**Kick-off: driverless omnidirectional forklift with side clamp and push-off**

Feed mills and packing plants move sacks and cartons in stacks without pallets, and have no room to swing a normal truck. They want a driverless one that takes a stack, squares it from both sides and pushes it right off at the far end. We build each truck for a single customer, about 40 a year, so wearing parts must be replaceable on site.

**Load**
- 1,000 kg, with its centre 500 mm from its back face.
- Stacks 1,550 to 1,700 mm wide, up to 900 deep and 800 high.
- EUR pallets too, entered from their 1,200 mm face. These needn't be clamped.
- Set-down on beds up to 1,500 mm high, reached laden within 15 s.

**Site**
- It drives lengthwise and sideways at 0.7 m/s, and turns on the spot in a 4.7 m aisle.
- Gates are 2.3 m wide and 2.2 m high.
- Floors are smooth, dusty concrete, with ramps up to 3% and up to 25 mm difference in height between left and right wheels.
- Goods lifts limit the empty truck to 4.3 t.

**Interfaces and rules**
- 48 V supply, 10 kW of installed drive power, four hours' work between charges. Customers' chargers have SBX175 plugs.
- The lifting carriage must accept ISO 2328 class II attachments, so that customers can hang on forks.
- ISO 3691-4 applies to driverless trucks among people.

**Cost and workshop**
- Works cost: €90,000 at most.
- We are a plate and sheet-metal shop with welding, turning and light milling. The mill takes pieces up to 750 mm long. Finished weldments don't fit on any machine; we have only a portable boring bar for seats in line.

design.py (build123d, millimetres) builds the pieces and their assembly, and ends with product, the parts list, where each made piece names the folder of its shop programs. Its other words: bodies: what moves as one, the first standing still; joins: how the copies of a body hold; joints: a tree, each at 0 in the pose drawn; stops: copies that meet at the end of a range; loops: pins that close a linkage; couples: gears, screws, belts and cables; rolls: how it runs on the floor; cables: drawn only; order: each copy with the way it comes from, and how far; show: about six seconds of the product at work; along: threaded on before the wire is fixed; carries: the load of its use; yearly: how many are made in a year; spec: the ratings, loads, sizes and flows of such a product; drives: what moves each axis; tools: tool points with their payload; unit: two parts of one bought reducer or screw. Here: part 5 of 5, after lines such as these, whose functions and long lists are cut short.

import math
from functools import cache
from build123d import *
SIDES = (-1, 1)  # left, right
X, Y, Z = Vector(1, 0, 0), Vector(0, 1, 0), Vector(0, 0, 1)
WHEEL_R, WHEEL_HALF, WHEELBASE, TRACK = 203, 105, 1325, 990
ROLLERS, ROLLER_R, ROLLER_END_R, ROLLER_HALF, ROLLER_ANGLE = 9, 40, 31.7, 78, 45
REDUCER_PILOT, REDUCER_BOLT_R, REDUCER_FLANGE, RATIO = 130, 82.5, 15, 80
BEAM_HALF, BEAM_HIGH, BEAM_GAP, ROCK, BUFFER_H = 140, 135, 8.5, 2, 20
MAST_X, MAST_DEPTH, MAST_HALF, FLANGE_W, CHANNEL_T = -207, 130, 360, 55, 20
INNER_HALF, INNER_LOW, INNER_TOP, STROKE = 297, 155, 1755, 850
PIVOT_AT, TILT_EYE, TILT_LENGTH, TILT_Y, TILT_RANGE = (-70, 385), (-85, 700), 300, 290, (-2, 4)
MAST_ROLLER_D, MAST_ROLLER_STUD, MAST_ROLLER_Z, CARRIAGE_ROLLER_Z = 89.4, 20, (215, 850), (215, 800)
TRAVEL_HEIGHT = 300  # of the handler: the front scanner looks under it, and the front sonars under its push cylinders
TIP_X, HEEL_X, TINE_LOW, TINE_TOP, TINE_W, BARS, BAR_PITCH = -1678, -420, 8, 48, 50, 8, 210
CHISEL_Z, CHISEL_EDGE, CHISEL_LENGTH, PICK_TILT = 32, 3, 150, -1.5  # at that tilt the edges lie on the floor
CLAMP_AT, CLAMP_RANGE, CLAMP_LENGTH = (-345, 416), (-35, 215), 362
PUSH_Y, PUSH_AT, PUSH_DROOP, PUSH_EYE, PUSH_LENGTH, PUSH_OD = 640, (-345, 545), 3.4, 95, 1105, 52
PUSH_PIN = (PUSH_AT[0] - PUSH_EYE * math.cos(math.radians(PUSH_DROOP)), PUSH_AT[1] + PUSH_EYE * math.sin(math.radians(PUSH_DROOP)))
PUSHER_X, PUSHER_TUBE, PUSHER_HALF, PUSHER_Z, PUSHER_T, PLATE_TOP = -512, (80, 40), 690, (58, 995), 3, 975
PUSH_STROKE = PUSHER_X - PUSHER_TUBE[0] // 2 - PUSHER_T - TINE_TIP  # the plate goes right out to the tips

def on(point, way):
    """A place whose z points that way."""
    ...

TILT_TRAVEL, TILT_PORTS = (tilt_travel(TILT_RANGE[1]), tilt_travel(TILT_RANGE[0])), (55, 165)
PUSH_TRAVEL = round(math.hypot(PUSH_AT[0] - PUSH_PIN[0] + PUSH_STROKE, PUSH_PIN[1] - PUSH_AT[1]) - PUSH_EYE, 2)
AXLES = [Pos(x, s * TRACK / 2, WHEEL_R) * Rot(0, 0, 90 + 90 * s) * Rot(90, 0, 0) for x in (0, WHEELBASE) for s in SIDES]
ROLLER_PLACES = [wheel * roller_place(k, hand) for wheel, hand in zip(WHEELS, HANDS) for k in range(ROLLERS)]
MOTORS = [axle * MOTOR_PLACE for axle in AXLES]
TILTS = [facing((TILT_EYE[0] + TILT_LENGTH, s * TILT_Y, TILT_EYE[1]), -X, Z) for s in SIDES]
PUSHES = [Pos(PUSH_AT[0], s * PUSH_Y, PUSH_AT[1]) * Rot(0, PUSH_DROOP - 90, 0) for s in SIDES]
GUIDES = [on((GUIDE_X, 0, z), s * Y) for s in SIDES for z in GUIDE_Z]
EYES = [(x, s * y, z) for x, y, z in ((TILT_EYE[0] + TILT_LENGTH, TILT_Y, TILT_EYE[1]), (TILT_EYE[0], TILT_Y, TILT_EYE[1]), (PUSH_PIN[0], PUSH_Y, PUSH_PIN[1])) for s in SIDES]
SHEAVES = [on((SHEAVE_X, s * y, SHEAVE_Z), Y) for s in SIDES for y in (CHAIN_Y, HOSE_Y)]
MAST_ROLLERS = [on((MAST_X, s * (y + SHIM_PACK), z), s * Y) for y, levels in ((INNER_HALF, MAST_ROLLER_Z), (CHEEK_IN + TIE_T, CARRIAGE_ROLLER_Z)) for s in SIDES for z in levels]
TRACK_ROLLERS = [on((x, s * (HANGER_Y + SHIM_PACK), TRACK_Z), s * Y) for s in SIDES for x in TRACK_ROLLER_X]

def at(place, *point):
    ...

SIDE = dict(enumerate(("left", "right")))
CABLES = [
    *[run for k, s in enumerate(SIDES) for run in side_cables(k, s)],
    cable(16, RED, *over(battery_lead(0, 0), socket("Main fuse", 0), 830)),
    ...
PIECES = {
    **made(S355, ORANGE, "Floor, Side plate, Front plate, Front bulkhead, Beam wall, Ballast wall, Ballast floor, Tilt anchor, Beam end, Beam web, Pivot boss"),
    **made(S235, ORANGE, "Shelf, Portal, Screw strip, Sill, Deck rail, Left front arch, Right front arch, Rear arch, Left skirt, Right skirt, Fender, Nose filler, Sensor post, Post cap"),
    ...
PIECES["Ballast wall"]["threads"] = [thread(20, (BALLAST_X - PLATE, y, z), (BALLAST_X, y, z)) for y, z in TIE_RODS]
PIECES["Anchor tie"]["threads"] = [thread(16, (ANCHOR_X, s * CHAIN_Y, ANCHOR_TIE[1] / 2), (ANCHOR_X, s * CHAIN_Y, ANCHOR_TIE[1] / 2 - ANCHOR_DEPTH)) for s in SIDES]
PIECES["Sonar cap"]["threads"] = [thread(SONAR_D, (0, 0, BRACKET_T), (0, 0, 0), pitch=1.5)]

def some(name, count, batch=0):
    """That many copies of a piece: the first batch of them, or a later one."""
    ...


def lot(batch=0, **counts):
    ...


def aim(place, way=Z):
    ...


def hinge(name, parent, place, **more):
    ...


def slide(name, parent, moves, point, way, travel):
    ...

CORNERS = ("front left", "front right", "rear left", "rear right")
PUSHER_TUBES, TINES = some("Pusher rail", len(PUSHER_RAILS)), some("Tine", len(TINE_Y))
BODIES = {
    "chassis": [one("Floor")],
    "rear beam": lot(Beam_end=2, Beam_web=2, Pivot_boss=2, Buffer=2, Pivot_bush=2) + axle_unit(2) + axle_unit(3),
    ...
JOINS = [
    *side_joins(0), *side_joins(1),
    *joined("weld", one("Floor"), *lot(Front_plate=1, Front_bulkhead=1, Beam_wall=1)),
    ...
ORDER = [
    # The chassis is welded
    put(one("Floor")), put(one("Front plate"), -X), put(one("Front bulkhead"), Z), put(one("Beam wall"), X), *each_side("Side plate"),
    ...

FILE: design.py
JOINTS = [
    hinge("rear beam", "chassis", on((WHEELBASE, 0, WHEEL_R), X), range=[-ROCK, ROCK], holds_by="load"),
    *[hinge(f"{corner} wheel", "rear beam" if k > 1 else "chassis", on(AXLES[k].position, Y)) for k, corner in enumerate(CORNERS)],
    *[hinge(f"{corner} rotor", "rear beam" if k > 1 else "chassis", MOTORS[k]) for k, corner in enumerate(CORNERS)],
    *[hinge(f"roller {k + 1}", f"{CORNERS[k // ROLLERS]} wheel", place) for k, place in enumerate(ROLLER_PLACES)],
    {**hinge("tilt", "chassis", on((PIVOT_AT[0], 0, PIVOT_AT[1]), Y), range=list(TILT_RANGE), after={"lift": 100}), "moves": "mast"},
    slide("lift", "mast", "inner mast", (MAST_X, 0, MAST_ROLLER_Z[0]), Z, (0, STROKE)),
    slide("carriage", "inner mast", "carriage", (MAST_X, 0, CARRIAGE_ROLLER_Z[0]), Z, (0, STROKE)),
    slide("push", "carriage", "pusher", (PUSHER_X, 0, PUSH_PIN[1]), -X, (0, PUSH_STROKE)),
    *[hinge(f"sheave {k + 1}", "inner mast", place) for k, place in enumerate(SHEAVES)],
    *[hinge(f"mast roller {k + 1}", "carriage" if k > 3 else "inner mast", place * Pos(0, 0, 22)) for k, place in enumerate(MAST_ROLLERS)],
    *[hinge(f"track roller {k + 1}", "pusher", place * Pos(0, 0, 14)) for k, place in enumerate(TRACK_ROLLERS)],
    *[joint for k, side in SIDE.items() for joint in (
        slide(f"{side} clamp", "carriage", f"{side} arm", at(GUIDES[2 * k], 0, 0, 500), SIDES[k] * Y, CLAMP_RANGE),
        hinge(f"{side} tilt barrel", "chassis", on(TILTS[k].position, Y), range=[-1, 1]),
        slide(f"{side} tilt rod", f"{side} tilt barrel", f"{side} tilt rod", TILTS[k].position, -X, TILT_TRAVEL),
        hinge(f"{side} push barrel", "carriage", on(PUSHES[k].position, Y), range=[-PUSH_DROOP, 0]),
        slide(f"{side} push rod", f"{side} push barrel", f"{side} push rod", PUSHES[k].position, aim(PUSHES[k]), (0, PUSH_TRAVEL)))],
]

product = {
    "name": "Omnidirectional forklift AGV with push-off clamp",
    "yearly": 40,
    "pieces": PIECES,
    "bodies": BODIES,
    "joins": JOINS,
    "joints": JOINTS,
    "loops": [{"between": [f"{side} {kind} rod", body], "at": list(EYES[n + k]), "axis": list(Y)} for kind, body, n in (("tilt", "mast", 2), ("push", "pusher", 4)) for k, side in SIDE.items()],
    "couples": [
        *[{"follows": f"{corner} rotor", "drive": f"{corner} wheel", "ratio": RATIO, "between": lot(k, Reducer_input=1, Reducer_output=1), "unit": True} for k, corner in enumerate(CORNERS)],
        {"follows": "carriage", "drive": "lift", "ratio": 1, "cable": True},
    ],
    "stops": [
        *[{"joint": "rear beam", "at": s * ROCK, "between": lot(k, Buffer=1, Side_plate=1)} for k, s in enumerate(SIDES)],
        *[{"joint": "lift", "at": end, "between": lot(Lift_rod=1, Lift_barrel=1)} for end in (0, STROKE)],
        *[{"joint": "push", "at": end, "between": lot(Push_rod=1, Push_barrel=1)} for end in (0, PUSH_STROKE)],
        *[{"joint": f"{side} clamp", "at": end, "between": lot(k, Clamp_rod=1, Clamp_barrel=1)} for k, side in SIDE.items() for end in CLAMP_RANGE],
    ],
    "drives": [
        *[{"joint": f"{corner} wheel", "by": lot(k, Motor_stator=1, Motor_rotor=1), "rated": 350, "peak": 700, "speed": 225, "brake": True} for k, corner in enumerate(CORNERS)],
        # The cylinders have no brakes: shut valves hold them. Tilt and push have two each, of which the left is named
        {"joint": "lift", "by": lot(Lift_barrel=1, Lift_rod=1), "rated": 53000, "peak": 53000, "speed": 60, "brake": True},  # 140 bar on 38.5 cm2
        {"joint": "tilt", "by": lot(Tilt_barrel=1, Tilt_rod=1), "rated": 21000, "peak": 21000, "speed": 2, "brake": True},  # 140 bar on 2 x 24.1 cm2, 315 over the pivot
        {"joint": "push", "by": lot(Push_barrel=1, Push_rod=1), "rated": 10000, "peak": 10000, "speed": 99, "brake": True},  # 40 bar on 2 x 12.6 cm2
        *[{"joint": f"{side} clamp", "by": lot(k, Clamp_barrel=1, Clamp_rod=1), "rated": 8900, "peak": 8900, "speed": 50, "brake": True} for k, side in SIDE.items()],  # 140 bar on 6.4 cm2; the bushes leave 6 kN at the pad
    ],
    "tools": [{"on": TINES[2], "at": [-1050, 0, TINE_TOP], "payload_kg": 1000}],
    "rolls": {"along": list(-X), "wheels": [[f"{corner} wheel", *some("Roller tread", ROLLERS, k)] for k, corner in enumerate(CORNERS)]},
    "carries": [{"on": TINES, "newtons": 9810}],
    "cables": CABLES,
    "order": ORDER,
    "show": [
        {"move": {"left clamp": 200, "right clamp": 200, "lift": TRAVEL_HEIGHT / 2}, "seconds": 0.6},
        {"move": {"roll": 450}, "seconds": 0.6},
        {"move": {"lift": 4, "tilt": PICK_TILT}, "seconds": 0.4},
        {"move": {"roll": 750}, "seconds": 0.6},
        {"move": {"left clamp": -30, "right clamp": -30}, "seconds": 0.5},
        {"move": {"lift": 650, "tilt": 3}, "seconds": 1.0},
        {"move": {"roll": 1300, "tilt": 0}, "seconds": 0.7},
        {"move": {"push": PUSH_STROKE, "left clamp": 40, "right clamp": 40}, "seconds": 1.1},
        {"move": {"push": 0, "lift": TRAVEL_HEIGHT / 2, "roll": 0, "left clamp": 0, "right clamp": 0}, "seconds": 1.2},
        {"move": {"lift": 0}, "seconds": 0.3},
    ],
    "spec": {"grams": 3400000, "size": [3722, 1573, 1830], "volts": 48, "watts": 10000},
}
